**Hand-over note: walking detector carrier**

The customer is an integrator who is fitting out a mine-clearance training ground with inert targets. He wants a six-legged walking robot with a sensor arm that searches a lane ahead of its own feet. The order is one machine a year. It is a mid-priced product: cost matters, but he puts repair with catalogue parts first.

**Task**
- Sweep a lane at least 0.9 m wide and advance at least 0.5 m a minute, sweeps included.
- Carry a 1.5 kg metal detector, which we supply, level and 20 to 40 mm above the ground. It must find a 10 mm steel ball on the surface.
- Step over 50 mm obstacles, stand in 25 mm hollows and work on 5 degree slopes.
- Turn round without being lifted. Slowly will do.
- Notice a solid obstacle before the front foot reaches it.

**Limits**
- At most 35 kg, for two people to lift.
- At most 2.3 m long and 0.7 m wide, ready for work, to fit his trailer.
- Outdoors, in light rain and in sun at up to 30 °C.

**His operator's station, which is fixed**
- Air at 6 bar through a 10 mm hose.
- An 8 mm cable with 24 V, RS-485 data and a two-channel latching stop button with a separate reset. The robot may draw 30 W.
- People will tug on these lines, and the connectors must not feel it.
- After a stop the robot must stay on its feet, and releasing the button must not restart it.

He writes his own motion software, so he needs a reading from every driven axis. He also wants to change the electronics in the field without taking the legs off.

Our shop is a small prototype works with the usual machine tools, sheet work, welding and printing. Outside suppliers cast, mould, forge, plate and assemble circuit boards.

The designer's answer:

## What the feet must carry

I budget 25 kg. A first count of pieces comes nearer 29 kg, so I size for 29 kg, or 284 N. The arm pulls the centre of mass forward, to an estimated 150 mm ahead of the middle and 473 mm up.

The robot walks on alternate tripods with 100 mm strides. In the worse tripod the front foot stands 370 to 470 mm ahead of the middle, and two side feet stand 149 to 49 mm behind it. The front foot then carries at most 284 × 299/519 = 164 N on the level. Facing 5 degrees downhill, the centre of mass moves 473 × tan 5° = 41 mm forward, and the foot carries 284 × 340/519 = 186 N.

## Keeping the arm's weight inside three feet

| Choice | Alternative | Why it loses |
|---|---|---|
| Feet set forward | Feet under the hips, with a counterweight | The front side feet come back to 42 mm ahead of the middle. Balance needs about 11 kg placed 250 mm behind: 40 kg in all |
| Two driven axes a leg | Three | Six more 1 W valves and 0.6 W transmitters take 29 W to about 39 W |
| Air cylinders | Electric screws | They would hold height better after a stop, but need 13 sealed motors and drives, while the station already supplies air |
| Small head on a panning boom | Fixed head as wide as the lane | 0.9 m does not fit a 0.7 m trailer |

The hips form a hexagon: one leg in front under the boom, one behind, two on each side. Set forward, the front side feet never come back past 237 mm in a walking stride, so the centre of mass stays 237 − 150 = 87 mm inside their tripod, and slightly more inside the other. That is about 10 degrees of slope.

The front three legs reach up to 305 mm out from their hips, where hip and ankle are 742 mm apart. A 593 mm leg with a 150 mm stroke would have 1 mm left, so these three get shins 30 mm longer.

## A leg that leans on its cylinder

A leaning leg bends whatever guides it. In mid-stride the front foot carries 136 N at 18.7 degrees, which is 44 N across the leg. On the lift cylinder's own 10 mm rod that makes 44 N × 0.56 m = 25 N·m, or 250 MPa, and it would wear the cylinder's nose.

So a hollow 12 mm guide rod runs in two bushes beside the cylinder. It takes 44 N × 0.41 m = 18 N·m, or about 110 MPa in its full section. At the front foot's furthest reach, the end of its keyways sees some 145 MPa, or 175 MPa downhill. The notch there and fatigue are still to be worked out. A floating joint keeps side load off the piston rod, and two opposite keys take the twist.

Each hip turns on two 6002 bearings 25 mm apart. The leg's plane lies 81.5 mm from the farther one, so the nearer carries 186 × 81.5/25 = 606 N, against a static rating near 2.8 kN. The 12 mm shaft seat sees 186 N × 47 mm, which is under 70 MPa even across its key seat.

| Axis | Needs | Has at 6 bar |
|---|---|---|
| Lift, bore 25, stroke 150 | 186 N on the foot downhill; about 278 N with guide friction (estimate) | 294 N out, 247 N back |
| Front swing, bore 20 on 245 mm | 136 N × 0.255 m = 35 N·m if the ground gives no grip; 159 N × 0.255 m = 41 N·m downhill | 34 to 39 N·m |
| Pan, bore 20 on 80 mm | 2.5 kg·m² to 30°/s in 0.3 s: 4.4 N·m | 10.8 N·m at the ends |

The front hip has hardly any margin of its own, and falls short downhill. Grip under the feet must supply the rest. As that is not assured, it needs a bore 25 swing cylinder, or a shorter reach on slopes, before release. The lift's 6% rests on a guess: if measured friction and pressure loss use it up, its bore must grow.

## Reaching over the lane

The pan axis turns 30 degrees each way. With the shaft drawn out, the near end of the coils is 1,065 mm from it, so the lane is 2 × 1,065 × sin 30° = 1,065 mm wide.

The boom is a 50 × 40 × 2 mm aluminium box. At its weakest loaded place, the 34 mm hole for the feeler, it sees only about 5 MPa. The room inside sets its size, since it houses the pan knuckle and the feeler's joint.

The boom rests on the knuckle's nose and gives way 6 degrees upward if the ground meets the head. A switch reports that.

A telescopic shaft with 150 mm of reach and two friction tilts level the head by hand. Shaft, fork, head, bolt and lock screw are all plastic. In the working position no metal screw lies within 300 mm of the coils.

## Feeling what the coils miss

A 136 mm ball hangs from the boom, 4 mm above the ground and ahead of the front foot. A touch swings it, and a switch opens after 5 to 8 degrees, which is 31 to 50 mm at the ball. The ball can ride 60 mm up its stem, so rising ground does not prop the boom.

## Made once a year

At one machine a year no mould or die pays. Most pieces are cut from stock, and like pieces are shared: seven equal bearing housings serve six hips and the pan.

| Pieces | Material | Process | What it asks of the shape |
|---|---|---|---|
| Side plates, nose plate, top deck | 6061-T6 | Laser, then drilling or milling | Flat outlines |
| Cross bars, anchors | 6061-T6 | Sawing, tapping | Ends mitred 5 degrees |
| Leg blocks, collars, yokes | 6061-T6 | Milling | Slit clamps, most of them placed by dog-point screws |
| Housings, covers, ankles, feet | 6061-T6 | Turning | Round seats |
| Hip and pan shafts | 42CrMo4 | Turning, milling, zinc | Bare bearing seats |
| Guide rods | Hardened shaft steel | Grinding, hard chrome | Ground under size for the coat |
| Floor, box cover, stirrup | 5052-H32 | Laser, bending, paint | Sheet of 3 mm |
| Electronics hood | PA12 | Nylon powder printing | One seamless shell |
| Boom | 6063-T6 | Sawing, drilling, paint | Stock section |
| Detector shafts | Phenolic laminate | Sawing, milling | Stock tube |
| Head, ball, stem | PVC | Milling, turning | Glued joints |
| Clamps, clips, saddle | Acetal | Milling | Thick walls |

Cylinders, valves, receiver, bearings, sensors and connectors are bought.

## Air, leads and the stop

Air passes a quick coupling, filter regulator, dump valve and 2 litre receiver to two valve terminals with 13 valves. On a stop, two relays in series drop the coils, the dump valve vents the receiver, and pilot check valves trap the air in the legs. Reset is a separate press.

A saddle under the rear sill grips hose and cable. Each foot switch's lead hangs in a bight that pays out as the leg extends.

## Building it and opening it again

Four hips go onto the side plates first, then come top bars, the deck with the other two, receiver and pan cylinder. Legs slide onto their hip shafts. Floor, regulator, nose plate, boom and detector follow.

The three main boards stand on the hood's bottom cover. Seven plugs and four screws release them downward, between the legs. One screw under the knuckle frees the boom once its leads are off.

## Check against the brief

| Target | Verdict |
|---|---|
| Lane 0.9 m | Met: 1.07 m |
| 0.5 m/min | To be tested. It allows 12 s per 100 mm; I plan 2 s for the step |
| 1.5 kg, 20 to 40 mm up | Set on level ground: 38 mm with the shaft at 56 degrees, 28 mm at 58. Holding it there is not shown: 0.4 degrees of body pitch moves the head 1,430 × sin 0.4° = 10 mm, so the lift control's accuracy must be worked out. The grip of the friction tilts is to be tested |
| 10 mm steel ball | To be tested; a buried one will be faint |
| 50 mm obstacles | Met for the feet: 70 mm along a leg at 22 degrees, less 6 mm of foot travel, is 59 mm up. Provided for with the head, which rides lower: I ask the customer's motion software for a command that tips the body 1.5 degrees up in front when the operator calls for it, as no sensor looks ahead of the head. Each foot moves by its distance from the middle × sin 1.5°: the front one 12 mm down at full reach, the rear one up to 7 mm up. 1,430 mm from the middle, the head then rises 1,430 × sin 1.5° = 37 mm, from 28 to 65 mm at its lower setting. Until the body is tipped back the head searches too high, and the front leg has only 19 mm of stroke left at full reach, so hollows then call for shorter strides. Until he has written this command, the head must be raised by hand to pass. Whether the ball swings and slides over is to be tested |
| 25 mm hollows | Met: 31 mm of stroke left at full reach, and the leaning leg takes 25/cos 22° = 27 mm |
| 5 degree slope | About 10 degrees to tipping on paper; to be tested. Beyond 5 it should move one leg at a time. The front hip's torque downhill stays open |
| Turning | To be tested. With no third axis it skids round, about 10 degrees a stride, and cannot side-step |
| Obstacle ahead of the foot | To be tested. Panning, the ball covers 514 mm |
| 35 kg | 25 to 29 kg estimated; to be weighed |
| 2.3 × 0.7 m | Met: 1.98 × 0.62 m, over the side ranger |
| 30 W | To be tested: 1.2 A × 24 V = 28.8 W, plus 0.5 W at 5 V, leaves little for the stop relays' own coils: 0.7 W, less the 5 V regulator's loss. If the full sum passes 30 W, the software must switch fewer valves at once |
| Stays up after a stop | To be tested. Trapped air is a spring, and the body may settle by up to 20 mm |
| No restart on release | Provided for by the separate reset; to be tested |
| Tugs on the lines | To be tested at the saddle |
| Rain, 30 °C sun | To be tested |
| Reading from every driven axis | Met: 13 of 13 |
| Electronics changed in the field | Met for the three main boards |
| Mid price | Not costed |
| Catalogue repair | Provided for with the bought parts; guide rods, ankle bushes and leg blocks must be made |

design.py (build123d, millimetres) builds the pieces and their assembly, and ends with product, the parts list, where each made piece names the folder of its shop programs. Part 1 of 5:

FILE: design.py
"""AMRU-2: a six-legged electro-pneumatic walker with a mine detector on a boom."""

import math
from functools import cache

from build123d import *


# ---------------------------------------------------------------- standard sizes
PITCH = {3: 0.5, 4: 0.7, 5: 0.8, 6: 1, 8: 1.25, 10: 1.5, 12: 1.5, 16: 1.5}
CLEAR = {3: 3.4, 4: 4.5, 5: 5.5, 6: 6.6, 8: 8.2}
CAP_HEAD = {3: (5.5, 2.5), 4: (7, 3), 5: (8.5, 4), 6: (10, 5)}  # ISO 4762: head, key
BUTTON_HEAD = {3: (5.7, 1.65, 2), 4: (7.6, 2.2, 2.5), 5: (9.5, 2.75, 3), 6: (10.5, 3.3, 4)}  # ISO 7380: head, height, key
CLINCH = {5: (6.4, 8.7)}  # self-clinching nuts: shank, body
INSERT_D, INSERT_L = 5, 8  # M4 heat-set inserts
PLAIN_T = 1.6  # ISO 7089 washers, M6 and M8
SET_D, SET_L, DOG_D, DOG_L = 6, 8, 4, 1.5  # ISO 4028 set screws with a dog point
KEY = {12: (4, 20, 2.5, 1.8), 16: (5, 25, 3, 2.3)}  # DIN 6885 keys by their shaft: side, length, depth in the shaft and in the hub
GLAND = {8: (11, 11.6, 14), 12: (15, 16.7, 22)}  # cable glands: across flats, cap, height
G18, G18_PITCH = 9.73, 0.907  # ISO 228 G1/8
G14, G14_PITCH = 13.16, 1.337  # ISO 228 G1/4
BEARING_BORE, BEARING_D, BEARING_W, BEARING_RING = 15, 32, 9, 20.4  # 6002-2RS
BEARING_SEAT, JOURNAL = BEARING_D + 0.02, BEARING_BORE + 0.01  # H7 and k6: only the inner rings are pressed
WAVE_BORE, WAVE_D, WAVE_T = 26.5, 31.6, 1.5  # preload washer as fitted; free, it is 3 high
CLIP_GROOVE, CLIP_D, CLIP_T = 12, 23, 1.3  # DIN 6799
PIN_D, PIN_THREAD, PIN_THREAD_L = 8, 6, 11  # ISO 7379 shoulder screws
EDGE = 0.5  # lead-in on bores and shaft ends
SLIT = 1.5

# ISO 6432 cylinders: rod, barrel, nose length WF, rod thread AM, body without stroke, nose thread
CYLINDER = {20: (8, 21.3, 24, 20, 59, 20), 25: (10, 26.5, 28, 22, 70, 22)}
CAP_D, CAP_L, NOSE_D, NOSE_PITCH = 27, 16, 22, 1.5
NOSE_NUT_AF, NOSE_NUT_T = 32, 11
COUPLER_D, COUPLER_L, COUPLER_TAP, COUPLER_STUD = 24, 30, 9, 19.5  # floating joint for an M10 x 1.25 rod
SENSOR_W, SENSOR_T, SENSOR_ENDS, SENSOR_BACK = 8, 6, 22, 2  # a position transmitter is so much longer than the stroke, and stops short of the tail cap
PORT_FLAT, PORT_AT = 12.5, 8
LUG_W, LUG_REACH = 16, 12
EYE_W, EYE_REACH, EYE_NUT = 12, 36, 4  # ISO 8139 rod eye, M8
ELBOW_REACH, ELBOW_H, PILOT_X, PILOT_REACH, STRAIGHT_L = 20, 10, 6.5, 14, 20  # where tubes enter a port fitting

# ---------------------------------------------------------------- leg layout
HIP_Z = 695
CAMBER = 5  # the side frames lean in, and the side legs with them
SIDE_HIP_X, END_HIP_X = 67, 165
LEG_OFFSET = 25  # hip axis to lift axis
GUIDE_Y = 32  # lift axis to guide axis
SWING_Y = 61  # lift axis to swing cylinder
MOUNT_Y = 80  # lift axis to the plate that carries the hip
SWING_IN = -4  # with the swing cylinder drawn in
LONG_LEVER, LONG_STROKE = 245, 125  # front three legs
SHORT_LEVER, SHORT_STROKE = 196, 100  # rear three legs
LIFT_STROKE = 150
LEG_SHORTEST = 593  # hip to the foot's ball
SHIN_EXTRA = 30  # the front three legs reach further out, so their shins are longer
NOSE_Z = -140  # the lift cylinder's mounting face
STRAP_Z, STRAP_W, STRAP_T = (50, -90), 20, 0.8
SENSOR_TURN = 25  # round the barrel from the outer side, clear of the hip nut
REAR_LIFT = 30

# ---------------------------------------------------------------- frame
PLATE_T = 10
SIDE_Y = 92  # a side plate's outer face, at the hips
TOP_LEVEL, TIE_LEVEL, RAIL_LEVEL, SILL_LEVEL = 20, -147, -211, -362  # along a side plate, from the hips
TOP_RAIL, MEMBER, UPRIGHT, BRACE, BOSS_R, WINDOW_R = 30, 16, 18, 12, 29, 6
POST_X, RAIL_END = 190, 332
BRACE_FROM, BRACE_TO = (296, RAIL_LEVEL), (POST_X, -325)
BAR_W, BAR_H, BAR_TAP = 16, 20, 18
TOP_BAR_X, MID_BAR_X, SILL_BAR_X = 104, 125, 135
MID_BAR_W, MID_SCREW_X = 25, (-7, 7)  # two screws at each end take the pan cylinder's twist
NOSE_SCREW_X = (270, 325)
NOSE_BACK, NOSE_NOTCH, NOSE_NOTCH_Y = 262, 318, 80
SHORT_ANCHOR_LEVEL, LONG_ANCHOR_LEVEL, FRONT_ANCHOR_LEVEL = -195, -250, -262
ANCHOR_W, ANCHOR_SCREW_X, ANCHOR_SPACER_D, ANCHOR_FLOOR = 40, 13, 16, 2
EDGE_TAP = 13  # M5 threads in the edges of plates
TOP_DECK_T, TOP_DECK_R, TOP_DECK_BAR = 8, 140, 24
TOP_SCREW_Y = 40
HANGER_W, HANGER_T, HANGER_R, HANGER_SCREW_X, HANGER_TAP = 82, 20, 24, 35, 14
EAR = [(80, 100), (END_HIP_X + HANGER_W / 2, 100), (END_HIP_X + HANGER_W / 2, 74), (142, 54), (124, 20), (80, 80)]
FLOOR_T, FLOOR_HALF_W, FLOOR_SCREW_Y, FLOOR_SINK = 3, 108, 62, 9
DRAIN_AT, DRAIN_END = (0.5, -3), 140
TRUNK_PITCH = 17  # the four trunk cables pass the floor in a row with the drain hose
FLOOR_WINDOW, FLOOR_WINDOW_Y = (90, 44), 78  # one under each valve terminal, one beside the box
SADDLE_L, SADDLE_H, SADDLE_SCREW_Y, SADDLE_Y = 56, 14, 21, -65
HOSE_D, TETHER_D, SADDLE_GROOVE_Y = 10, 8, 8
AIR_D, PILOT_D, LEAD_D, TRUNK_D, DETECTOR_LEAD_D, COIL_LEAD_D, TAIL_D, CORE_D = 6, 4, 3, 7, 6, 4.5, 1, 1.5
STALK_D, STALK_R, STALK_TAP = 12, 30, 10
SIDE_STALK_X, SIDE_STALK, BOOM_STALK = 25, (22, 32, 175), (30, 35, 22)  # straight, bend, straight
BOOM_STALK_TURN = 75  # from the rear toward the near side, so that its ranger sees the ground beside the front leg
RANGER_D, RANGER_L, HOOD_D, HOOD_L = 20, 70, 25, 20

# ---------------------------------------------------------------- hip: z runs inboard from the housing's lip
HOUSING_D, HOUSING_L, HOUSING_LIP, HOUSING_MOUTH = 40, 22, 2, 28
FLANGE_D, FLANGE_T, FLANGE_PCD, SPIGOT_D = 56, 8, 48, 38
HOUSING_Y = MOUNT_Y - HOUSING_L - FLANGE_T
HIP_SPACER_L, SPACER_BORE = 16, BEARING_BORE + 0.2
BEARING_Z = (HOUSING_LIP, HOUSING_LIP + BEARING_W + HIP_SPACER_L)
CLIP_Z = BEARING_Z[1] + BEARING_W
CLIP_GROOVE_END = CLIP_Z + CLIP_T + 0.1
SPIGOT_Z = CLIP_Z + WAVE_T  # a cover presses on its bearing through a wave washer
COVER_Z, COVER_T = HOUSING_L + FLANGE_T + PLATE_T, 4
COVER_HUB_D, COVER_ROOM, POT_Z = 36, 48.5, 56
POT_D, POT_L, POT_THREAD, POT_PITCH = 22, 13, 10, 0.75
HIP_SEAT, HIP_SEAT_END, HIP_KEY_Z, HIP_THREAD, HIP_SHAFT_END, HIP_SHAFT_TOP = 12, -30, -17, 10, -47, 45
COLLAR_D, DRIVE_SLOT, DRIVE_SLOT_DEPTH = 20, 2, 6
SPINDLE_GAP = WAVE_T + 1  # end thrust flattens the wave washer against the cover before the shaft can reach the potentiometer

# ---------------------------------------------------------------- leg
TUBE_D, TUBE_WALL = 20, 2.5
BLOCK_W, BLOCK_EAR, BLOCK_R, CLAMP_X = 30, 25, 4, 17
HIP_BLOCK_H, HIP_BLOCK_TAIL, HIP_CLAMP_Z = 32, 38, (-8, 8)
NOSE_BLOCK_H, NOSE_PLATE_T, NOSE_CLAMP_Z = 44, 10, (1, 23)
TOP_BLOCK_T, TOP_BLOCK_W, TOP_BLOCK_END, TOP_CLAMP_Y = 12, 34, 47, 18
LEVER_H, LEVER_BOSS_W, LEVER_CLAMP_X = 20, 18, 18
YOKE_H, YOKE_W, YOKE_END, YOKE_CLAMP_Y, YOKE_Z = 24, 28, 51, (18, 44), -360
SLEEVE_L, BUSH_D, BUSH_L = 183, 16, 20  # drawn in, the yoke stops 25 short of the sleeve: room for a finger
GUIDE_D, GUIDE_BORE, GUIDE_L = 12, 4, 384
GUIDE_ROD_D = GUIDE_D - 0.05  # as ground; with its chrome it is f7, and runs free in the pressed polymer bushes
GUIDE_WIPER_T = 3  # in the sleeve's mouth; run right out, the keyways still end behind it
OILER_D, OILER_HEAD, OILER_L = 5.5, 1, 3
GUIDE_KEY_W, GUIDE_KEY_H, GUIDE_KEY_Z = 4, 6, (-20, 12)  # two opposite keys reach so far into sleeve and upper tube
KEYWAY_L, KEYWAY_DEPTH = 176, 2.5  # from the guide rod's top
LEG_THREAD, LEG_PITCH, LEG_THREAD_L, LEG_TAP = 16, 1, 18, 22
PLUG_AF, PLUG_T, ROD_NUT_T, ROD_PITCH = 19, 6, 5, 1.25
HIP_COLLAR_Z = GUIDE_Y + BLOCK_W / 2 - HOUSING_Y
NOSE_SEAT, LEVER_BOSS, ANCHOR_GAP = NOSE_D + 0.1, SWING_Y - EYE_W / 2 - PLAIN_T - GUIDE_Y, MOUNT_Y - SWING_Y - LUG_W / 2
TOP_BLOCK = (TOP_BLOCK_W, TOP_BLOCK_END, TOP_BLOCK_T, (CAP_D, TUBE_D), 4, (TOP_CLAMP_Y,))  # width, end, height, bores, screw and its places
YOKE = (YOKE_W, YOKE_END, YOKE_H, (TUBE_D, GUIDE_D), 5, YOKE_CLAMP_Y, True)  # with a set screw in each bore
TOP_Z = NOSE_Z + CYLINDER[25][4] + LIFT_STROKE
JOINT_Z = NOSE_Z - NOSE_PLATE_T + NOSE_BLOCK_H / 2  # where the upper tube meets the guide sleeve
COUPLER_Z = NOSE_Z - CYLINDER[25][2] - CYLINDER[25][3] + COUPLER_TAP
SHIN_TOP = COUPLER_Z - COUPLER_L - PLUG_T

# ankle and foot: z from the centre of the ball
ANKLE_D, ANKLE_BOTTOM, ANKLE_COLLAR_D, ANKLE_COLLAR_Z, ANKLE_TOP = 26, 17, 32, 66, 78
STUD_D, STUD_FROM, STUD_TO, STUD_STEP, STUD_TAIL = 12, 13, 41, 9, 7
WIPER_D, WIPER_T, SPRING_ROOM = 18, 4, 12.4
WEB_Z, WEB_T, WEB_HOLE, ANKLE_ROOM, FOOT_TRAVEL = 57, 6, 7.2, 11, 6
SWITCH_Z, SWITCH_D, SWITCH_PITCH, SWITCH_L, SWITCH_GAP = 72, 5, 0.5, 25, 0.5
SWITCH_FACE = CAP_HEAD[5][0] / 2 + SWITCH_GAP  # the head of the stud's screw stands before it when the foot is loaded, and wholly below it when not
SPRING_D, SPRING_WIRE, SPRING_FREE, SPRING_COILS = 11.4, 1, 29, 5  # 11 N with the foot off the ground, 20 N loaded
FOOT_BALL, FOOT_NECK, NECK_R, STUD_TAP, SOCKET_D = 16, 7, 1.5, 10, 16.6
FOOT_D, FOOT_H, FOOT_RIM, SOLE_T = 45, 18, 6, 3
FOOT_BOSS, FOOT_CAP_D, FOOT_CAP_Z, FOOT_CAP_TOP, FOOT_MOUTH = 22, 26, -6, 5, 14
SHIN_L = SHIN_TOP + LEG_SHORTEST - ANKLE_TOP

# ---------------------------------------------------------------- air and electrics
DRUM_D, DRUM_L, DRUM_DISH, DRUM_BOSS = 165, 90, 18, 69
DRUM_AT, DRUM_TURN = (70, 0, 585), 60  # its axis lies parallel to a diagonal of the hexagon
DRUM_PORTS = [(10, 55), (-32, -80), (-6, -80), (0, 0)]  # along the axis, and round it from below: inlet, two outlets, drain
STIRRUP_T, STIRRUP_W, STIRRUP_R, STIRRUP_END_R, STIRRUP_SCREW, STIRRUP_SPACER_D = 3, 24, 4, 10, 26, 12
REGULATOR_X, REGULATOR_LEVEL, REGULATOR_OUT = 232, -340, 22
REGULATOR_L, REGULATOR_PORT_X, REGULATOR_PORT_OUT, REGULATOR_INLET = 50, 33, 34, (-42, 42, 10)  # the hose passes beside the box's cover
DUMP_L, DUMP_W, DUMP_H, DUMP_COIL, COUPLING_L = 24, 28, 32, 24, 32
REGULATOR_LEVELS = (REGULATOR_LEVEL + 12, REGULATOR_LEVEL - 12)
VALVE_PITCH, VALVE_L, VALVE_H = 16, 62, 30
MANIFOLD_W, MANIFOLD_H, MANIFOLD_END, MANIFOLD_TAP = 90, 24, 14, 14
MANIFOLD_X, MANIFOLD_Y, OUTLET_Y, OUTLET_H = -71, 49, (24, 38), 10
JUNCTION_LEVEL, JUNCTION_L, JUNCTION_H, JUNCTION_SCREW, JUNCTION_PITCH = -95, 120, 22, 54, 16
BOX_X, BOX_Y, BOX_L, BOX_W, BOX_H = 67, -27, 114, 132, 113
BOX_T, BOX_R, BOX_SKIRT, BOX_BOSS_H, BOX_EAR = 2.5, 6, 4, 12, (34, 73)
BOX_COVER_T, GASKET_T, GASKET_W = 3, 2, 6
SOCKET_HOLE, SOCKET_L = 16.2, 13  # M12 panel connectors to IEC 61076-2-101, thread M16 x 1.5
ANGLE_PLUG_D, ANGLE_PLUG_Z, ANGLE_PLUG_REACH = 18, 28, 35
TRUNK_PORTS = [(-8, y) for y in (-26, -1, 24, 49)]  # in the cover: near sensors, near valves, far valves, far sensors
DUMP_SOCKET, DETECTOR_SOCKET, TETHER_SOCKET = (26, -22), (26, 4), (16, -49)
BOARD_L, BOARD_W, BOARD_T, BOARD_HOLE, BOARD_SCREW = 88, 120, 1.6, 3.2, (39, 55)
PLUG_X, LINK_X, LINK_Y = 35, 50, (15, 39)
SENSOR_PLUG_Y, VALVE_PLUG_Y, TETHER_PLUG_Y, DUMP_PLUG_Y, DETECTOR_PLUG_Y = -37, -8, -17, -44, -17  # on the boards
LOW_SPACER, HIGH_SPACER = 25, 30

# ---------------------------------------------------------------- boom and detector
PAN_X, BOOM_Z, BOOM_RISE = 380, 442, 2
BOOM_PITCH, PITCH_X = (0, 6), 22  # the boom lies on the knuckle's nose, and gives way upward about a pivot ahead of the pan axis
PITCH_BOLT, PITCH_SLEEVE_D, PITCH_BUSH_D, PITCH_BUSH_L, PITCH_FLANGE_D, PITCH_FLANGE_T = 6, 10, 12, 10, 18, 1
PAN_LEVER, PAN_STROKE, PAN_ANCHOR_Y, PAN_STRAP_Z = 80, 80, -74, (44, 92)
PAN_SQUARE, PAN_LEVER_T, PAN_THREAD, PAN_THREAD_L = 10, 12, 8, 14
PAN_LEVER_R, PAN_PIN_R, PAN_CAP_MOUTH, PAN_PILOT = 14, 9, 22, 10.3
KNUCKLE_BACK, KNUCKLE_NOSE, KNUCKLE_W, KNUCKLE_SEAT = 22, 85, 33.6, 16
KNUCKLE_BOTTOM, KNUCKLE_SHOULDER, KNUCKLE_TAIL, KNUCKLE_SLOPE = -22, 16, 15, 10
KNUCKLE_WINDOW, KNUCKLE_WINDOW_D, KNUCKLE_WASHER_D, KNUCKLE_WASHER_T, KNUCKLE_TAP = (58, 3), 30, 22, 2, 15
BOOM_L, BOOM_W, BOOM_H, BOOM_WALL, BOOM_MOUTH = 790, 40, 50, 2, 28
BOOM_END = BOOM_L - KNUCKLE_BACK
BOOM_STALK_X = 99
ACCESS_D = 10  # lets a key reach the stalk's screw
LEAD_IN_X, LEAD_OUT_X, GROMMET_HOLE = 645, 712, 12
FEELER_LEAD_X = 135
PITCH_SWITCH_X, PITCH_SWITCH_GAP, SHORT_SWITCH_L = 76, 0.3, 18  # the switch sees the knuckle's nose until the boom lifts off it
STEM_X, STEM_D, STEM_WALL, STEM_L = 378, 35, 3, 220
# The ball is a feeler: its stem hangs on a ball joint in the boom, and swings aside from what it meets. Heights are from the joint's centre.
FEELER_Z, FEELER_SWING = -24, 25  # the joint's centre below the boom's axis, and its swing to any side
FEELER_BALL, FEELER_NECK = 20, 9
PIP_D, PIP_TOP, PIP_GAP, PIP_ROOM = 4, 14, 0.7, 17.6  # the switch sees a pip on the crown only while the stem hangs plumb
FEELER_COLLAR_D, FEELER_COLLAR_Z, FEELER_THREAD, FEELER_THREAD_L = 14, (-13, -16), 8, 10
CUP_D, CUP_BORE, CUP_MOUTH, CUP_STEP, CUP_CONE = 34, 22, -6, 5, 30
CUP_SCREW_Y, CUP_TAP, CUP_NOTCH, CUP_PLUG_L, CUP_PLUG_ROOF = 14, 9, (6, 10), 20, 7
BUFFER_D, BUFFER_L, BUFFER_STUD = 30, 30, 20  # a rubber mount, which bends once the joint is at its stop
STEM_FLANGE_T, STEM_SPIGOT_L = 5, 20
BALL_D, BALL_DROP = 136, 358
BALL_WALL, BALL_LAP, BALL_LAP_D, BALL_FLOOR = 5, 8, 130, 56
BALL_NECK_D, BALL_NECK_Z, BALL_SEAT_Z, BALL_BORE = 46, 86, 61, STEM_D + 1
SKID_COLLAR_D, SKID_COLLAR_L, SKID_BEAD_D, SKID_BEAD_L = 56, 80, 64, 16
SKID_PIN_Z, SKID_SLOT, BALL_FLOAT = 116, 6, 60  # the ball hangs in a slot of the stem, and rides up it when the ground rises or the body sinks
TILT_X, SHAFT_DIP, SHAFT_RANGE, SHAFT_OFFSET = 787, 52, (30, 70), 32
PLUG_DEPTH, PLUG_SCREW = 30, 15
TONGUE_W, TONGUE_R, PIVOT_D = 12, 15, 8
WASHER_T, CLAMP_WASHER_D, FORK_WASHER_D = 2, 30, 23
CLAMP_L, CLAMP_W, CLAMP_TOP, CLAMP_SCREW_Z = 30, 35, 25, 18.5
SHAFT_D, SHAFT_WALL, SHAFT_TOP, SHAFT_L = 25, 2.4, -45, 318
LOWER_D, LOWER_WALL, LOWER_L, SHAFT_REACH = 20, 3, 250, 150  # the shaft is a telescope, and stands pushed in; drawn out, it brings the head down to the ground
LOCK_L, LOCK_SEAT, LOCK_BOSS, LOCK_BOSS_W, LOCK_SCREW_L = 12, 12, 22, 12, 16
LOCK_GROOVE, LOCK_GROOVE_DEPTH = 6, 1.5
FORK_D, FORK_L, FORK_W, FORK_SEAT, LUG_R = 29, 28, 25, 12, 13
HEAD_DIP, HEAD_RANGE = 10, (20, 80)  # the range is the angle between shaft and head
HEAD_L, HEAD_W, HEAD_H, HEAD_R, HEAD_EDGE = 270, 50, 52, 8, 2
HEAD_WALL, HEAD_ROOF = 4, 10
HEAD_PIVOT = (20, 13)  # behind the rear end, above the top
LUG_L, LUG_H, TENON, TENON_R = 72, 15, (-6, 62, 6), 3.5
TRIM_X, HEAD_LEAD_X, HEAD_GLAND = 205, 82, 8
HEAD_SOLE_T, FORMER_L, FORMER_W, FORMER_R, FORMER_Y = 3, 236, 8, 3, 11
COIL_T, RECEIVE_H, TRANSMIT_H = 4, 8, 16  # all three coils fill the head's outline: the transmit coil lies between two opposed receive coils
FORMER_H = 2 * RECEIVE_H + TRANSMIT_H
COIL_Z = [HEAD_SOLE_T, HEAD_SOLE_T + RECEIVE_H, HEAD_SOLE_T + RECEIVE_H + TRANSMIT_H]
CASE_X, CASE_L, CASE_W, CASE_H, LID_T = 72, 100, 66, 31, 3
CASE_GASKET_T, LID_GAP, SEAL_WASHER_T = 1.5, 1, 1  # the lid squeezes its sponge gasket by a third
CASE_WALL, CASE_END, CASE_FLOOR, CASE_LEDGE, CASE_WELL = 3, 6, 4, 12, 68
CASE_SCREW, CASE_POST_R, CASE_GLAND_Z, LID_TAP = (44, 28), 6, 21, 9
CLIP_X, CLIP_L, CLIP_FOOT = 26, 12, 19
CARD_L, CARD_W, CARD_SCREW, CARD_PLUG_X, CARD_TAP = 86, 40, (39, 15), 26, 7.5


# ---------------------------------------------------------------- sizes that follow
def sin(a):
    return math.sin(math.radians(a))


def cos(a):
    return math.cos(math.radians(a))


def tan(a):
    return math.tan(math.radians(a))


def level_z(level):
    """Height at which that level of a side plate's inner face lies."""
    return HIP_Z + level * cos(CAMBER) - PLATE_T * sin(CAMBER)


def level_y(level):
    """Half the room between the side plates at that level."""
    return SIDE_Y - PLATE_T * cos(CAMBER) - level * sin(CAMBER)


def corners(x, y):
    return [(-x, -y), (x, -y), (x, y), (-x, y)]


def bolt_circle(start=45):
    return [(FLANGE_PCD / 2 * cos(start + 90 * k), FLANGE_PCD / 2 * sin(start + 90 * k)) for k in range(4)]


def pin_to_pin(stroke):
    """A swing or pan cylinder with its rod eye, drawn in."""
    return LUG_REACH + CYLINDER[20][4] + stroke + CYLINDER[20][2] + EYE_NUT + EYE_REACH


def lever_pin(lever, swing):
    """Outward and upward from the hip axis."""
    return LEG_OFFSET * cos(swing) + lever * sin(swing), LEG_OFFSET * sin(swing) - lever * cos(swing)


def anchor_reach(lever, stroke, level):
    """How far outward from the hip axis the cylinder's anchor lies at that level."""
    x, z = lever_pin(lever, SWING_IN)
    return x - math.sqrt(pin_to_pin(stroke) ** 2 - (level - z) ** 2)


def corner_angle(a, b, across):
    return math.degrees(math.acos((a * a + b * b - across * across) / (2 * a * b)))


LONG_ANCHOR_X = SIDE_HIP_X + anchor_reach(LONG_LEVER, LONG_STROKE, LONG_ANCHOR_LEVEL)
SHORT_ANCHOR_X = -SIDE_HIP_X - anchor_reach(SHORT_LEVER, SHORT_STROKE, SHORT_ANCHOR_LEVEL)
FRONT_ANCHOR_X = END_HIP_X + anchor_reach(LONG_LEVER, LONG_STROKE, level_z(FRONT_ANCHOR_LEVEL) - HIP_Z)
REAR_ANCHOR_X = -END_HIP_X - anchor_reach(SHORT_LEVER, SHORT_STROKE, level_z(RAIL_LEVEL) - HIP_Z)
DECK_Z = level_z(TOP_LEVEL) + BAR_H / 2
FLOOR_Z = level_z(SILL_LEVEL) + BAR_H / 2
RAIL_Z = level_z(RAIL_LEVEL)
SOCKET_DEPTH = FOOT_BALL / 2 / sin(59) - 0.3 * SOCKET_D
PAN_TOP = RAIL_Z + PLATE_T / 2 + FLANGE_T + HOUSING_L  # the pan housing's lip
PAN_PLANE = RAIL_Z + BAR_H / 2 + ANCHOR_GAP + LUG_W / 2
PAN_LEVER_Z = PAN_TOP - HOUSING_LIP
PAN_LEVER_BOSS = PAN_PLANE + EYE_W / 2 + PLAIN_T - PAN_LEVER_Z
PAN_SHAFT_END = EDGE - KNUCKLE_SHOULDER
PAN_SHAFT_TOP = PAN_LEVER_Z + PAN_LEVER_BOSS + PAN_LEVER_T - 1 - BOOM_Z  # end of the square, above the boom's axis
PAN_COLLAR_Z, PAN_SQUARE_Z = PAN_TOP - CLIP_Z - BOOM_Z, PAN_LEVER_Z - EDGE - BOOM_Z
STIRRUP_H = DECK_Z - BAR_H - DRUM_AT[2]
STIRRUP_HOLES = [(DRUM_AT[0] + s * cos(DRUM_TURN), DRUM_AT[1] + s * sin(DRUM_TURN)) for s in (-STIRRUP_SCREW, STIRRUP_SCREW)]
TOP_BAR_SCREWS = corners(TOP_BAR_X, TOP_SCREW_Y)
HANGER_SCREWS = [(s * (END_HIP_X + x), s * (MOUNT_Y + HANGER_T / 2)) for s in (1, -1) for x in (-HANGER_SCREW_X, HANGER_SCREW_X)]
FLOOR_SCREWS = corners(SILL_BAR_X, FLOOR_SCREW_Y)
SADDLE_SCREWS = [SADDLE_Y + y for y in (-SADDLE_SCREW_Y, SADDLE_SCREW_Y)]
BOARD_SCREWS, BOX_EARS, BOX_SCREWS = corners(*BOARD_SCREW), corners(*BOX_EAR), corners(BOX_L / 2 - BOX_R, BOX_W / 2 - BOX_R)
STATIONS = {-1: 6, 1: 7}  # valves on the near and the far terminal; the seventh pans the boom
CUP_TOP = BOOM_H / 2 - BOOM_WALL - FEELER_Z
FLANGE_TOP = FEELER_COLLAR_Z[1] - BUFFER_L
STEM_TOP = FLANGE_TOP - STEM_FLANGE_T
STEM_SLOT = [SKID_PIN_Z - BALL_DROP - STEM_TOP + z for z in (EDGE, BALL_FLOAT - EDGE)]  # the centres of its ends
LOCK_RUN = [FORK_SEAT + LOCK_L / 2 + z for z in (-2, SHAFT_REACH - EDGE)]  # likewise, for the lower shaft's groove
TRUNK_HOLES = [(DRAIN_AT[0], DRAIN_AT[1] - k * TRUNK_PITCH) for k in range(4, 0, -1)]
# Each socket in the box's cover, and the heading of its angled plug; a trunk's points at its hole in the floor.
BOX_PORTS = [(x, y, math.degrees(math.atan2(v - BOX_Y - y, u - BOX_X - x))) for (x, y), (u, v) in zip(TRUNK_PORTS, TRUNK_HOLES)] + [(*DUMP_SOCKET, 0), (*DETECTOR_SOCKET, 0), (*TETHER_SOCKET, 180)]


def manifold_length(side):
    return STATIONS[side] * VALVE_PITCH + 2 * MANIFOLD_END


def manifold_screws(side):
    return [(s * (manifold_length(side) / 2 - 2 * MANIFOLD_END), s * (MANIFOLD_W / 2 - 12)) for s in (-1, 1)]


def stations(side):
    return [(k - (STATIONS[side] - 1) / 2) * VALVE_PITCH for k in range(STATIONS[side])]


def side_plate_holes(side):
    """x, level and screw size of the clearance holes in the near (-1) or the far (1) side plate."""
    holes = [(s * SIDE_HIP_X + x, z, 4) for s in (-1, 1) for x, z in bolt_circle()]
    holes += [(x, TOP_LEVEL, 6) for x in (-TOP_BAR_X, TOP_BAR_X)] + [(x, SILL_LEVEL, 6) for x in (-SILL_BAR_X, SILL_BAR_X)]
    holes += [(x, RAIL_LEVEL, 5) for x in NOSE_SCREW_X] + [(MID_BAR_X + x, RAIL_LEVEL, 5) for x in MID_SCREW_X]
    if side > 0:
        return holes + [(FRONT_ANCHOR_X + x, FRONT_ANCHOR_LEVEL, 5) for x in (-ANCHOR_SCREW_X, ANCHOR_SCREW_X)]
    holes += [(REAR_ANCHOR_X + x, RAIL_LEVEL, 5) for x in (-ANCHOR_SCREW_X, ANCHOR_SCREW_X)]
    return holes + [(SIDE_STALK_X, TIE_LEVEL, 5)] + [(POST_X, z, 5) for z in REGULATOR_LEVELS]


SIDE_PLATE_THREADS = [(LONG_ANCHOR_X, LONG_ANCHOR_LEVEL, PIN_THREAD), (SHORT_ANCHOR_X, SHORT_ANCHOR_LEVEL, PIN_THREAD)]
SIDE_PLATE_THREADS += [(-SIDE_HIP_X, JUNCTION_LEVEL + z, 4) for z in (-JUNCTION_SCREW, JUNCTION_SCREW)]
FLOOR_HOLES = [(BOX_X + x, BOX_Y + y, 4) for x, y in BOX_EARS]
FLOOR_HOLES += [(MANIFOLD_X + x, side * MANIFOLD_Y + y, 5) for side in (-1, 1) for x, y in manifold_screws(side)]


# ---------------------------------------------------------------- sketches and features that many pieces share
X, Y, Z = Vector(1, 0, 0), Vector(0, 1, 0), Vector(0, 0, 1)
ON, UNDER = (Align.CENTER, Align.CENTER, Align.MIN), (Align.CENTER, Align.CENTER, Align.MAX)


def facing(point, way):
    """A place whose z points that way."""
    return Plane(point, z_dir=way).location


def half_section(*points):
    """A turned piece's section from (diameter, z) corners; a third number is a chamfer on that corner."""
    spots, outline = [Vector(p[0] / 2, p[1]) for p in points], []
    for k, (point, spot) in enumerate(zip(points, spots)):
        sides = (spots[k - 1], spots[(k + 1) % len(spots)])
        outline += [spot + (side - spot).normalized() * point[2] for side in sides] if len(point) > 2 else [spot]
    return Plane.XZ * Face(Wire.make_polygon(outline))


def drilled(d, depth):
    """The section of a blind hole below z = 0, with the drill's point."""
    return half_section((0, 0), (d, 0), (d, -depth), (0, -depth - 0.3 * d))


def core(d):
    return round(d - PITCH[d], 1)


def tap_drill_depth(d, depth):
    return depth + math.ceil(3 * PITCH[d])


def thread_cutter(d, depth):
    """A blind tapped hole below z = 0, with its deeper core hole."""
    deep = tap_drill_depth(d, depth)
    return Solid.revolve(half_section((0, 0), (d, 0), (d, -depth), (core(d), -depth), (core(d), -deep), (0, -deep - 0.3 * core(d))), 360, Axis.Z)


def pin_cutter(d, start, end):
    """A plain hole from one point to another."""
    way = Vector(end) - Vector(start)
    return Solid.make_cylinder(d / 2, way.length, Plane(start, z_dir=way))


def clamp_cutter(d, head, tail):
    """A clamp screw's hole: clear from the head's face to the slit half way, tapped beyond."""
    return pin_cutter(CLEAR[d], head, (Vector(head) + Vector(tail)) / 2).fuse(pin_cutter(d, head, tail))


def bore_cutter(d, z0, z1):
    """A bore along z with a lead-in at its top."""
    return Solid.revolve(half_section((0, z0), (d, z0), (d, z1 - EDGE), (d + 2 * EDGE, z1), (0, z1)), 360, Axis.Z)


@cache
def parallel_key(shaft):
    """Lies along z in the +x side of a shaft of that size; it also cuts its own seat."""
    side, length, depth, _ = KEY[shaft]
    with BuildPart() as key:
        with BuildSketch(Plane.YZ.offset(shaft / 2 - depth)):
            SlotOverall(length, side, rotation=90)
        extrude(amount=side)
    return key.part


def groove_cutter(width, z0, z1, floor):
    """An end mill's way along z in the +x side of a tube or rod, down to x = floor."""
    with BuildPart() as cutter:
        with BuildSketch(Plane.YZ.offset(floor)):
            with Locations((0, (z0 + z1) / 2)):
                SlotCenterToCenter(z1 - z0, width, rotation=90)
        extrude(amount=TUBE_D)
    return cutter.part


def hexagon(across_flats, z=0):
    corners6 = [(across_flats / 2 / cos(30) * cos(60 * k), across_flats / 2 / cos(30) * sin(60 * k), z) for k in range(6)]
    return Face(Wire.make_polygon(corners6))


# ================================================================ frame
def side_plate(side):
    """x along the robot, y the level, z through the plate."""
    top, rail_from = TOP_LEVEL + UPRIGHT / 2, -POST_X - UPRIGHT / 2
    brace = Vector(BRACE_TO) - Vector(BRACE_FROM)
    with BuildPart() as plate:
        with BuildSketch() as truss:
            with Locations((0, top - TOP_RAIL / 2)):
                RectangleRounded(2 * TOP_BAR_X + UPRIGHT, TOP_RAIL, BLOCK_R)
            for x in (-SIDE_HIP_X, SIDE_HIP_X):
                with Locations((x, 0)):
                    Circle(BOSS_R - EDGE)
                    Rectangle(UPRIGHT, -RAIL_LEVEL, align=(Align.CENTER, Align.MAX))
            with Locations((rail_from, RAIL_LEVEL)):
                Rectangle(RAIL_END - rail_from, MEMBER, align=(Align.MIN, Align.CENTER))
            with Locations((-POST_X, RAIL_LEVEL), (POST_X, RAIL_LEVEL)):
                Rectangle(UPRIGHT, RAIL_LEVEL - SILL_LEVEL, align=(Align.CENTER, Align.MAX))
            with Locations((0, SILL_LEVEL)):
                Rectangle(2 * POST_X + UPRIGHT, MEMBER)
            with Locations(Vector(BRACE_FROM) + brace / 2):
                Rectangle(brace.length, BRACE, rotation=math.degrees(math.atan2(brace.Y, brace.X)))
            with Locations((SHORT_ANCHOR_X, SHORT_ANCHOR_LEVEL - 5)):
                SlotCenterToCenter(10, UPRIGHT, rotation=90)
            with Locations((LONG_ANCHOR_X, LONG_ANCHOR_LEVEL)):
                Circle(UPRIGHT / 2 + 2)
            if side < 0:
                with Locations((0, TIE_LEVEL)):
                    Rectangle(2 * SIDE_HIP_X, BRACE + 2)
            else:
                with Locations((FRONT_ANCHOR_X, RAIL_LEVEL)):
                    Rectangle(ANCHOR_W + 2, RAIL_LEVEL - FRONT_ANCHOR_LEVEL + MEMBER / 2, align=(Align.CENTER, Align.MAX))
            fillet(sharp_corners(truss.sketch_local), BLOCK_R)
            with Locations((-SIDE_HIP_X, 0), (SIDE_HIP_X, 0)):
                Circle((SPIGOT_D + 0.2) / 2, mode=Mode.SUBTRACT)
        extrude(amount=PLATE_T)
        for x, level, d in side_plate_holes(side):
            with Locations((x, level)):
                Hole(CLEAR[d] / 2)
        for x, level, d in SIDE_PLATE_THREADS:
            with Locations((x, level)):
                Hole(d / 2)
    return plate.part


def sharp_corners(sketch, room=9):
    """The corners of an outline whose two edges are long enough to be rounded."""
    ends, found = [(edge @ t, edge % t, edge.length) for edge in sketch.edges() for t in (0, 1)], []
    for vertex in sketch.vertices():
        corner = Vector(vertex)
        meeting = [(heading, length) for end, heading, length in ends if (end - corner).length < 1e-4]
        if len(meeting) == 2 and min(length for _, length in meeting) > room and abs(meeting[0][0].dot(meeting[1][0])) < 0.95:
            found.append(vertex)
    return found


def make_near_side_plate():
    return side_plate(-1)


def make_far_side_plate():
    return side_plate(1)


def bar_ends(level, xs=(0,), sides=(-1, 1)):
    """The mitred ends of a bar between the side plates: the screws' places, with z out of the bar."""
    return [facing((x, s * level_y(level), 0), (0, s * cos(CAMBER), sin(CAMBER))) for s in sides for x in xs]


def cross_bar(level, holes, width=BAR_W, ends=((0,), 6, BAR_TAP)):
    """A bar between the side plates; holes: place and thread of its upright holes; ends: places, size and depth of the threads in each end."""
    half, lean = level_y(level), BAR_H / 2 * tan(CAMBER)
    with BuildPart() as bar:
        with BuildSketch(Plane.YZ):
            Polygon((-half - lean, -BAR_H / 2), (half + lean, -BAR_H / 2), (half - lean, BAR_H / 2), (-half + lean, BAR_H / 2), align=None)
        extrude(amount=width / 2, both=True)
        with Locations(*bar_ends(level, ends[0])):
            add(thread_cutter(*ends[1:]), mode=Mode.SUBTRACT)
        for y, d in holes:
            with Locations((0, y)):
                Hole(d / 2)
    return bar.part


TOP_BAR_HOLES = [(y, 5) for y in (-TOP_SCREW_Y, TOP_SCREW_Y)]
MID_BAR = (RAIL_LEVEL, [(PAN_ANCHOR_Y, PIN_THREAD)], MID_BAR_W, (MID_SCREW_X, 5, EDGE_TAP))
SILL_BAR_HOLES = [(y, 4) for y in (-FLOOR_SCREW_Y, FLOOR_SCREW_Y)] + [(y, 5) for y in SADDLE_SCREWS]


def make_top_bar():
    return cross_bar(TOP_LEVEL, TOP_BAR_HOLES)


def make_middle_bar():
    return cross_bar(*MID_BAR)


def make_sill_bar():
    return cross_bar(SILL_LEVEL, SILL_BAR_HOLES)


def anchor_block(level):
    """Stands off a side plate and gives an end leg's swing cylinder an upright face."""
    half, lean = level_y(level), MEMBER / 2 * tan(CAMBER)
    with BuildPart() as block:
        with BuildSketch(Plane.YZ):
            Polygon((MOUNT_Y, -MEMBER / 2), (half + lean, -MEMBER / 2), (half - lean, MEMBER / 2), (MOUNT_Y, MEMBER / 2), align=None)
        extrude(amount=ANCHOR_W / 2, both=True)
        with Locations(*bar_ends(level, (-ANCHOR_SCREW_X, ANCHOR_SCREW_X), (1,))):
            add(thread_cutter(5, EDGE_TAP), mode=Mode.SUBTRACT)
        with Locations(facing((0, MOUNT_Y, 0), -Y)):
            add(thread_cutter(PIN_THREAD, EDGE_TAP), mode=Mode.SUBTRACT)
    return block.part


def make_front_anchor():
    return anchor_block(FRONT_ANCHOR_LEVEL)


def make_rear_anchor():
    return anchor_block(RAIL_LEVEL)


def make_anchor_spacer():
    """A steel cup: the anchor pin's shoulder clamps its floor, and its bore carries the pin up to the cylinder's lug."""
    with BuildPart() as spacer:
        revolve(half_section((PIN_THREAD + 0.1, 0), (ANCHOR_SPACER_D, 0), (ANCHOR_SPACER_D, ANCHOR_GAP, EDGE), (PIN_D, ANCHOR_GAP, 0.3), (PIN_D, ANCHOR_FLOOR), (PIN_THREAD + 0.1, ANCHOR_FLOOR)), Axis.Z)
    return spacer.part


def make_nose_plate():
    """The point of the outrigger, which carries the pan bearing."""
    half, lean = level_y(RAIL_LEVEL), PLATE_T / 2 * tan(CAMBER)
    with BuildPart() as plate:
        with BuildSketch(Plane.XY.offset(-PLATE_T / 2)) as plan:
            side = [(NOSE_BACK, half + lean), (RAIL_END, half + lean), (RAIL_END, NOSE_NOTCH_Y), (PAN_X + BOSS_R, BOSS_R - 7)]
            back = [(NOSE_NOTCH, NOSE_NOTCH_Y - 4), (NOSE_BACK, NOSE_NOTCH_Y)]
            Polygon(*[(x, -y) for x, y in back + side], *(back + side)[::-1], align=None)
            fillet([v for v in plan.vertices() if abs(v.Y) < half], 9)
            with Locations((PAN_X, 0)):
                Circle((SPIGOT_D + 0.2) / 2, mode=Mode.SUBTRACT)
                with Locations(*bolt_circle()):
                    Circle(CLEAR[4] / 2, mode=Mode.SUBTRACT)
        extrude(amount=PLATE_T)
        for end in bar_ends(RAIL_LEVEL):
            split(bisect_by=Plane(end), keep=Keep.BOTTOM)
        with Locations(*bar_ends(RAIL_LEVEL, NOSE_SCREW_X)):
            add(thread_cutter(5, EDGE_TAP), mode=Mode.SUBTRACT)
    return plate.part


def make_top_deck():
    """A hexagonal ring with a bar along one diagonal, and an ear for each end leg."""
    inner = TOP_DECK_R - TOP_DECK_BAR / cos(30)
    with BuildPart() as deck:
        with BuildSketch() as plan:
            RegularPolygon(TOP_DECK_R, 6)
            with PolarLocations(0, 2):
                Polygon(*EAR[::-1], align=None)
            RegularPolygon(inner, 6, mode=Mode.SUBTRACT)
            Rectangle(2 * inner, TOP_DECK_BAR, rotation=DRUM_TURN)
            with Locations(*STIRRUP_HOLES):
                Rectangle(2 * DRUM_AT[0] * sin(DRUM_TURN) - TOP_DECK_BAR / 2, BAR_W, rotation=DRUM_TURN + 90)
            fillet(sharp_corners(plan.sketch_local, 14), BLOCK_R)
        extrude(amount=TOP_DECK_T)
        with Locations(*TOP_BAR_SCREWS, *STIRRUP_HOLES):
            Hole(CLEAR[5] / 2)
        with Locations(*HANGER_SCREWS):
            Hole(CLEAR[6] / 2)
    return deck.part


HANGER_THREADS = [facing((x, DECK_Z - HIP_Z, PLATE_T - HANGER_T / 2), Y) for x in (-HANGER_SCREW_X, HANGER_SCREW_X)]


def make_hip_hanger():
    """Hangs an end leg's hip under the top deck; two cheeks beside the hip's cover take the screws."""
    with BuildPart() as hanger:
        with BuildSketch(Plane.XY.offset(PLATE_T)) as face:
            with Locations((0, -BOSS_R)):
                Rectangle(HANGER_W, BOSS_R + DECK_Z - HIP_Z, align=(Align.CENTER, Align.MIN))
            fillet(face.vertices().group_by(Axis.Y)[0], HANGER_R)
            Circle((SPIGOT_D + 0.2) / 2, mode=Mode.SUBTRACT)
        extrude(amount=-HANGER_T)
        Box(FLANGE_D + 1, HANGER_W, HANGER_T, align=UNDER, mode=Mode.SUBTRACT)
        with Locations(*bolt_circle(0)):
            Hole(CLEAR[4] / 2)
        with Locations(*HANGER_THREADS):
            add(thread_cutter(6, HANGER_TAP), mode=Mode.SUBTRACT)
    return hanger.part


def make_floor():
    with BuildPart() as floor:
        with BuildSketch():
            RectangleRounded(2 * SILL_BAR_X + BAR_W, 2 * FLOOR_HALF_W, BLOCK_R)
            with Locations((BOX_X, BOX_Y)):
                RectangleRounded(BOX_L + 2 * EDGE, BOX_W + 2 * EDGE, BOX_R + EDGE, mode=Mode.SUBTRACT)
            with Locations((MANIFOLD_X, -MANIFOLD_Y), (MANIFOLD_X, MANIFOLD_Y), (BOX_X, FLOOR_WINDOW_Y)):
                RectangleRounded(*FLOOR_WINDOW, WINDOW_R, mode=Mode.SUBTRACT)
        extrude(amount=FLOOR_T)
        for x, y, d in FLOOR_HOLES:
            with Locations((x, y)):
                Hole(CLEAR[d] / 2)
        with Locations(*[(x, y, FLOOR_T) for x, y in FLOOR_SCREWS]):
            CounterSinkHole(CLEAR[4] / 2, FLOOR_SINK / 2, counter_sink_angle=90)
        with Locations(DRAIN_AT, *TRUNK_HOLES):
            Hole(GROMMET_HOLE / 2)
    return floor.part


SADDLE_GROOVES = [(-SADDLE_GROOVE_Y, HOSE_D), (SADDLE_GROOVE_Y, TETHER_D)]


def make_tether_saddle():
    """Pinches hose and cable against the rear sill bar; its top face is z = 0."""
    with BuildPart() as saddle:
        with BuildSketch(Plane.YZ) as face:
            Rectangle(SADDLE_L, SADDLE_H, align=(Align.CENTER, Align.MAX))
            fillet(face.vertices().group_by(Axis.Y)[0], BLOCK_R)
            for y, d in SADDLE_GROOVES:
                with Locations((y, EDGE)):
                    SlotOverall(2 * d, d, rotation=90, mode=Mode.SUBTRACT)
        extrude(amount=BAR_W / 2, both=True)
        with Locations((0, -SADDLE_SCREW_Y), (0, SADDLE_SCREW_Y)):
            Hole(CLEAR[5] / 2)
    return saddle.part


def stalk_tip(first, angle, last):
    """The far end of a rod that rises along z and bends toward x."""
    return Pos(STALK_R, 0, first) * Rot(0, angle, 0) * Pos(-STALK_R, 0, last)


def stalk(first, angle, last):
    """A bent rod, tapped at both ends, that carries a ranger."""
    with BuildPart() as rod:
        with BuildLine(Plane.XZ) as path:
            Line((0, 0), (0, first))
            bend = JernArc((0, first), (0, 1), STALK_R, -angle)
            PolarLine(bend @ 1, last, 90 - angle)
        with BuildSketch():
            Circle(STALK_D / 2)
        sweep(path=path.line)
        with Locations(Rot(180, 0, 0), stalk_tip(first, angle, last)):
            add(thread_cutter(5, STALK_TAP), mode=Mode.SUBTRACT)
    return rod.part


def make_side_stalk():
    return stalk(*SIDE_STALK)


def make_boom_stalk():
    return stalk(*BOOM_STALK)


def make_ranger_hood():
    seat = RANGER_D + 0.1
    with BuildPart() as hood:
        revolve(half_section((seat, 0, EDGE), (HOOD_D, 0, EDGE), (HOOD_D, HOOD_L, 1), (RANGER_D - 2, HOOD_L), (RANGER_D - 2, HOOD_L / 2), (seat, HOOD_L / 2)), Axis.Z)
    return hood.part

def channel(width, height, t, r, lip=0):
    """The section of a U of sheet that opens upward from y = 0, with lips turned in if any."""
    with BuildSketch() as section:
        with Locations((0, height / 2 + (0 if lip else height))):
            RectangleRounded(width, height * (1 if lip else 3), r + t)
            RectangleRounded(width - 2 * t, height * (1 if lip else 3) - 2 * t, r, mode=Mode.SUBTRACT)
        with Locations((0, height - (r + t if lip else 0))):
            Rectangle(width - 2 * lip if lip else 2 * width, 3 * height, align=(Align.CENTER, Align.MIN), mode=Mode.SUBTRACT)
    return section.sketch


def make_stirrup():
    """Holds the receiver by its two bosses; drawn upside down, with its back on z = 0."""
    with BuildPart() as stirrup:
        extrude(Plane.XZ * channel(2 * (DRUM_BOSS + STIRRUP_T), STIRRUP_H + STIRRUP_W / 2, STIRRUP_T, STIRRUP_R), STIRRUP_W / 2, both=True)
        fillet(stirrup.edges().filter_by(Axis.X).group_by(Axis.Z)[-1], STIRRUP_END_R)
        add(pin_cutter(CLEAR[6], (-2 * DRUM_BOSS, 0, STIRRUP_H), (2 * DRUM_BOSS, 0, STIRRUP_H)), mode=Mode.SUBTRACT)
        with Locations((-STIRRUP_SCREW, 0), (STIRRUP_SCREW, 0)):
            Hole(CLINCH[5][0] / 2)
    return stirrup.part


def make_stirrup_spacer():
    with BuildPart() as spacer:
        revolve(half_section((CLEAR[5], 0), (STIRRUP_SPACER_D, 0), (STIRRUP_SPACER_D, BAR_H, EDGE), (CLEAR[5], BAR_H)), Axis.Z)
    return spacer.part


def box_rim(width):
    """The outline of the box, so wide, with a boss in each corner."""
    with BuildSketch() as rim:
        RectangleRounded(BOX_L, BOX_W, BOX_R)
        with BuildSketch(mode=Mode.SUBTRACT) as opening:
            Rectangle(BOX_L - 2 * width, BOX_W - 2 * width)
            with Locations(*corners(BOX_L / 2, BOX_W / 2)):
                RectangleRounded(4 * BOX_R, 4 * BOX_R, BOX_R - 1, mode=Mode.SUBTRACT)
    return rim.sketch


def make_box_shell():
    """A plain hood: rain finds no seam, and no cable passes it. Its ears stand on the floor, z = 0, and its rim reaches through."""
    with BuildPart() as shell:
        with BuildSketch(Plane.XY.offset(-BOX_SKIRT)):
            RectangleRounded(BOX_L, BOX_W, BOX_R)
        extrude(amount=BOX_SKIRT + BOX_H)
        chamfer(shell.edges().group_by(Axis.Z)[-1], 1)
        with BuildSketch(Plane.XY.offset(-BOX_SKIRT)):
            RectangleRounded(BOX_L - 2 * BOX_T, BOX_W - 2 * BOX_T, BOX_R - BOX_T)
        extrude(amount=BOX_SKIRT + BOX_H - BOX_T, mode=Mode.SUBTRACT)
        extrude(Pos(0, 0, -BOX_SKIRT) * box_rim(BOX_T), BOX_BOSS_H)
        with BuildSketch():
            with Locations(*[(x, 0) for x in (-BOX_EAR[0], BOX_EAR[0])]):
                SlotCenterToCenter(2 * BOX_EAR[1], 2 * BOX_R, rotation=90)
            Rectangle(BOX_L, BOX_W - BOX_T, mode=Mode.SUBTRACT)
        extrude(amount=BOX_BOSS_H)
        for x, y, z in [(*at, -BOX_SKIRT) for at in BOX_SCREWS] + [(*at, 0) for at in BOX_EARS]:
            add(pin_cutter(INSERT_D, (x, y, z), (x, y, z + INSERT_L + 2)), mode=Mode.SUBTRACT)
    return shell.part


def make_box_gasket():
    with BuildPart() as gasket:
        extrude(box_rim(GASKET_W), GASKET_T)
        with Locations(*BOX_SCREWS):
            Hole(CLEAR[4] / 2)
    return gasket.part


def make_box_cover():
    """Closes the box from below. It carries the boards and all seven sockets, so the unit is wired on the bench and comes down whole."""
    with BuildPart() as cover:
        with BuildSketch():
            RectangleRounded(BOX_L, BOX_W, BOX_R)
        extrude(amount=BOX_COVER_T)
        with Locations(*BOX_SCREWS):
            Hole(CLEAR[4] / 2)
        with Locations(*BOARD_SCREWS):
            Hole(CLEAR[3] / 2)
        with Locations(*[port[:2] for port in BOX_PORTS]):
            Hole(SOCKET_HOLE / 2)
    return cover.part


def circuit_board(length, width, holes):
    with BuildPart() as board:
        with BuildSketch():
            Rectangle(length, width)
            with Locations(*holes):
                Circle(BOARD_HOLE / 2, mode=Mode.SUBTRACT)
        extrude(amount=BOARD_T)
    return board.part


def make_power_board():
    return circuit_board(BOARD_L, BOARD_W, BOARD_SCREWS)


def make_control_board():
    return circuit_board(BOARD_L, BOARD_W, BOARD_SCREWS)


def make_detector_board():
    return circuit_board(CARD_L, CARD_W, corners(*CARD_SCREW))


# ================================================================ hip
def make_bearing_housing():
    """Serves the six hips and the pan axis."""
    shoulder, end = HOUSING_L + FLANGE_T, COVER_Z - EDGE
    with BuildPart() as housing:
        revolve(half_section((HOUSING_MOUTH, 0), (HOUSING_D, 0, 1), (HOUSING_D, HOUSING_L), (FLANGE_D, HOUSING_L, EDGE), (FLANGE_D, shoulder), (SPIGOT_D, shoulder),
                             (SPIGOT_D, end, EDGE), (BEARING_SEAT, end, EDGE), (BEARING_SEAT, HOUSING_LIP), (HOUSING_MOUTH, HOUSING_LIP)), Axis.Z)
        with Locations(*bolt_circle()):
            Hole(4 / 2)
    return housing.part


def make_hip_cover():
    """Holds the inner bearing in, and carries the potentiometer."""
    face = COVER_Z + COVER_T
    with BuildPart() as cover:
        revolve(half_section((HOUSING_MOUTH, SPIGOT_Z), (BEARING_D - 0.1, SPIGOT_Z, EDGE), (BEARING_D - 0.1, COVER_Z), (FLANGE_D, COVER_Z), (FLANGE_D, face, EDGE), (COVER_HUB_D, face),
                             (COVER_HUB_D, POT_Z, 1), (POT_THREAD, POT_Z), (POT_THREAD, COVER_ROOM), (HOUSING_MOUTH, COVER_ROOM)), Axis.Z)
        with Locations(*bolt_circle()):
            Hole(CLEAR[4] / 2)
    return cover.part


def relief(d, pitch):
    """Diameter and width of the groove in which an outside thread ends."""
    return round(d - 1.5 * pitch, 1), max(2 * pitch, 2)


def make_hip_shaft():
    neck, neck_l = relief(HIP_THREAD, PITCH[HIP_THREAD])
    with BuildPart() as shaft:
        revolve(half_section((0, HIP_SHAFT_END), (HIP_THREAD, HIP_SHAFT_END, 1), (HIP_THREAD, HIP_SEAT_END - neck_l), (neck, HIP_SEAT_END - neck_l), (neck, HIP_SEAT_END),
                             (HIP_SEAT - 0.02, HIP_SEAT_END, EDGE), (HIP_SEAT - 0.02, HIP_COLLAR_Z), (COLLAR_D, HIP_COLLAR_Z), (COLLAR_D, HOUSING_LIP), (JOURNAL, HOUSING_LIP),
                             (JOURNAL, CLIP_Z), (CLIP_GROOVE, CLIP_Z), (CLIP_GROOVE, CLIP_GROOVE_END), (JOURNAL, CLIP_GROOVE_END), (JOURNAL, HIP_SHAFT_TOP, EDGE), (0, HIP_SHAFT_TOP)), Axis.Z)
        with Locations((0, 0, HIP_SHAFT_TOP)):  # takes the potentiometer's blade
            Box(COLLAR_D, DRIVE_SLOT, DRIVE_SLOT_DEPTH, align=UNDER, mode=Mode.SUBTRACT)
        with Locations((0, 0, HIP_KEY_Z)):  # the key keeps the potentiometer's zero
            add(parallel_key(HIP_SEAT), mode=Mode.SUBTRACT)
    return shaft.part


def make_bearing_spacer():
    with BuildPart() as spacer:
        revolve(half_section((SPACER_BORE, 0), (COLLAR_D, 0), (COLLAR_D, HIP_SPACER_L), (SPACER_BORE, HIP_SPACER_L)), Axis.Z)
    return spacer.part
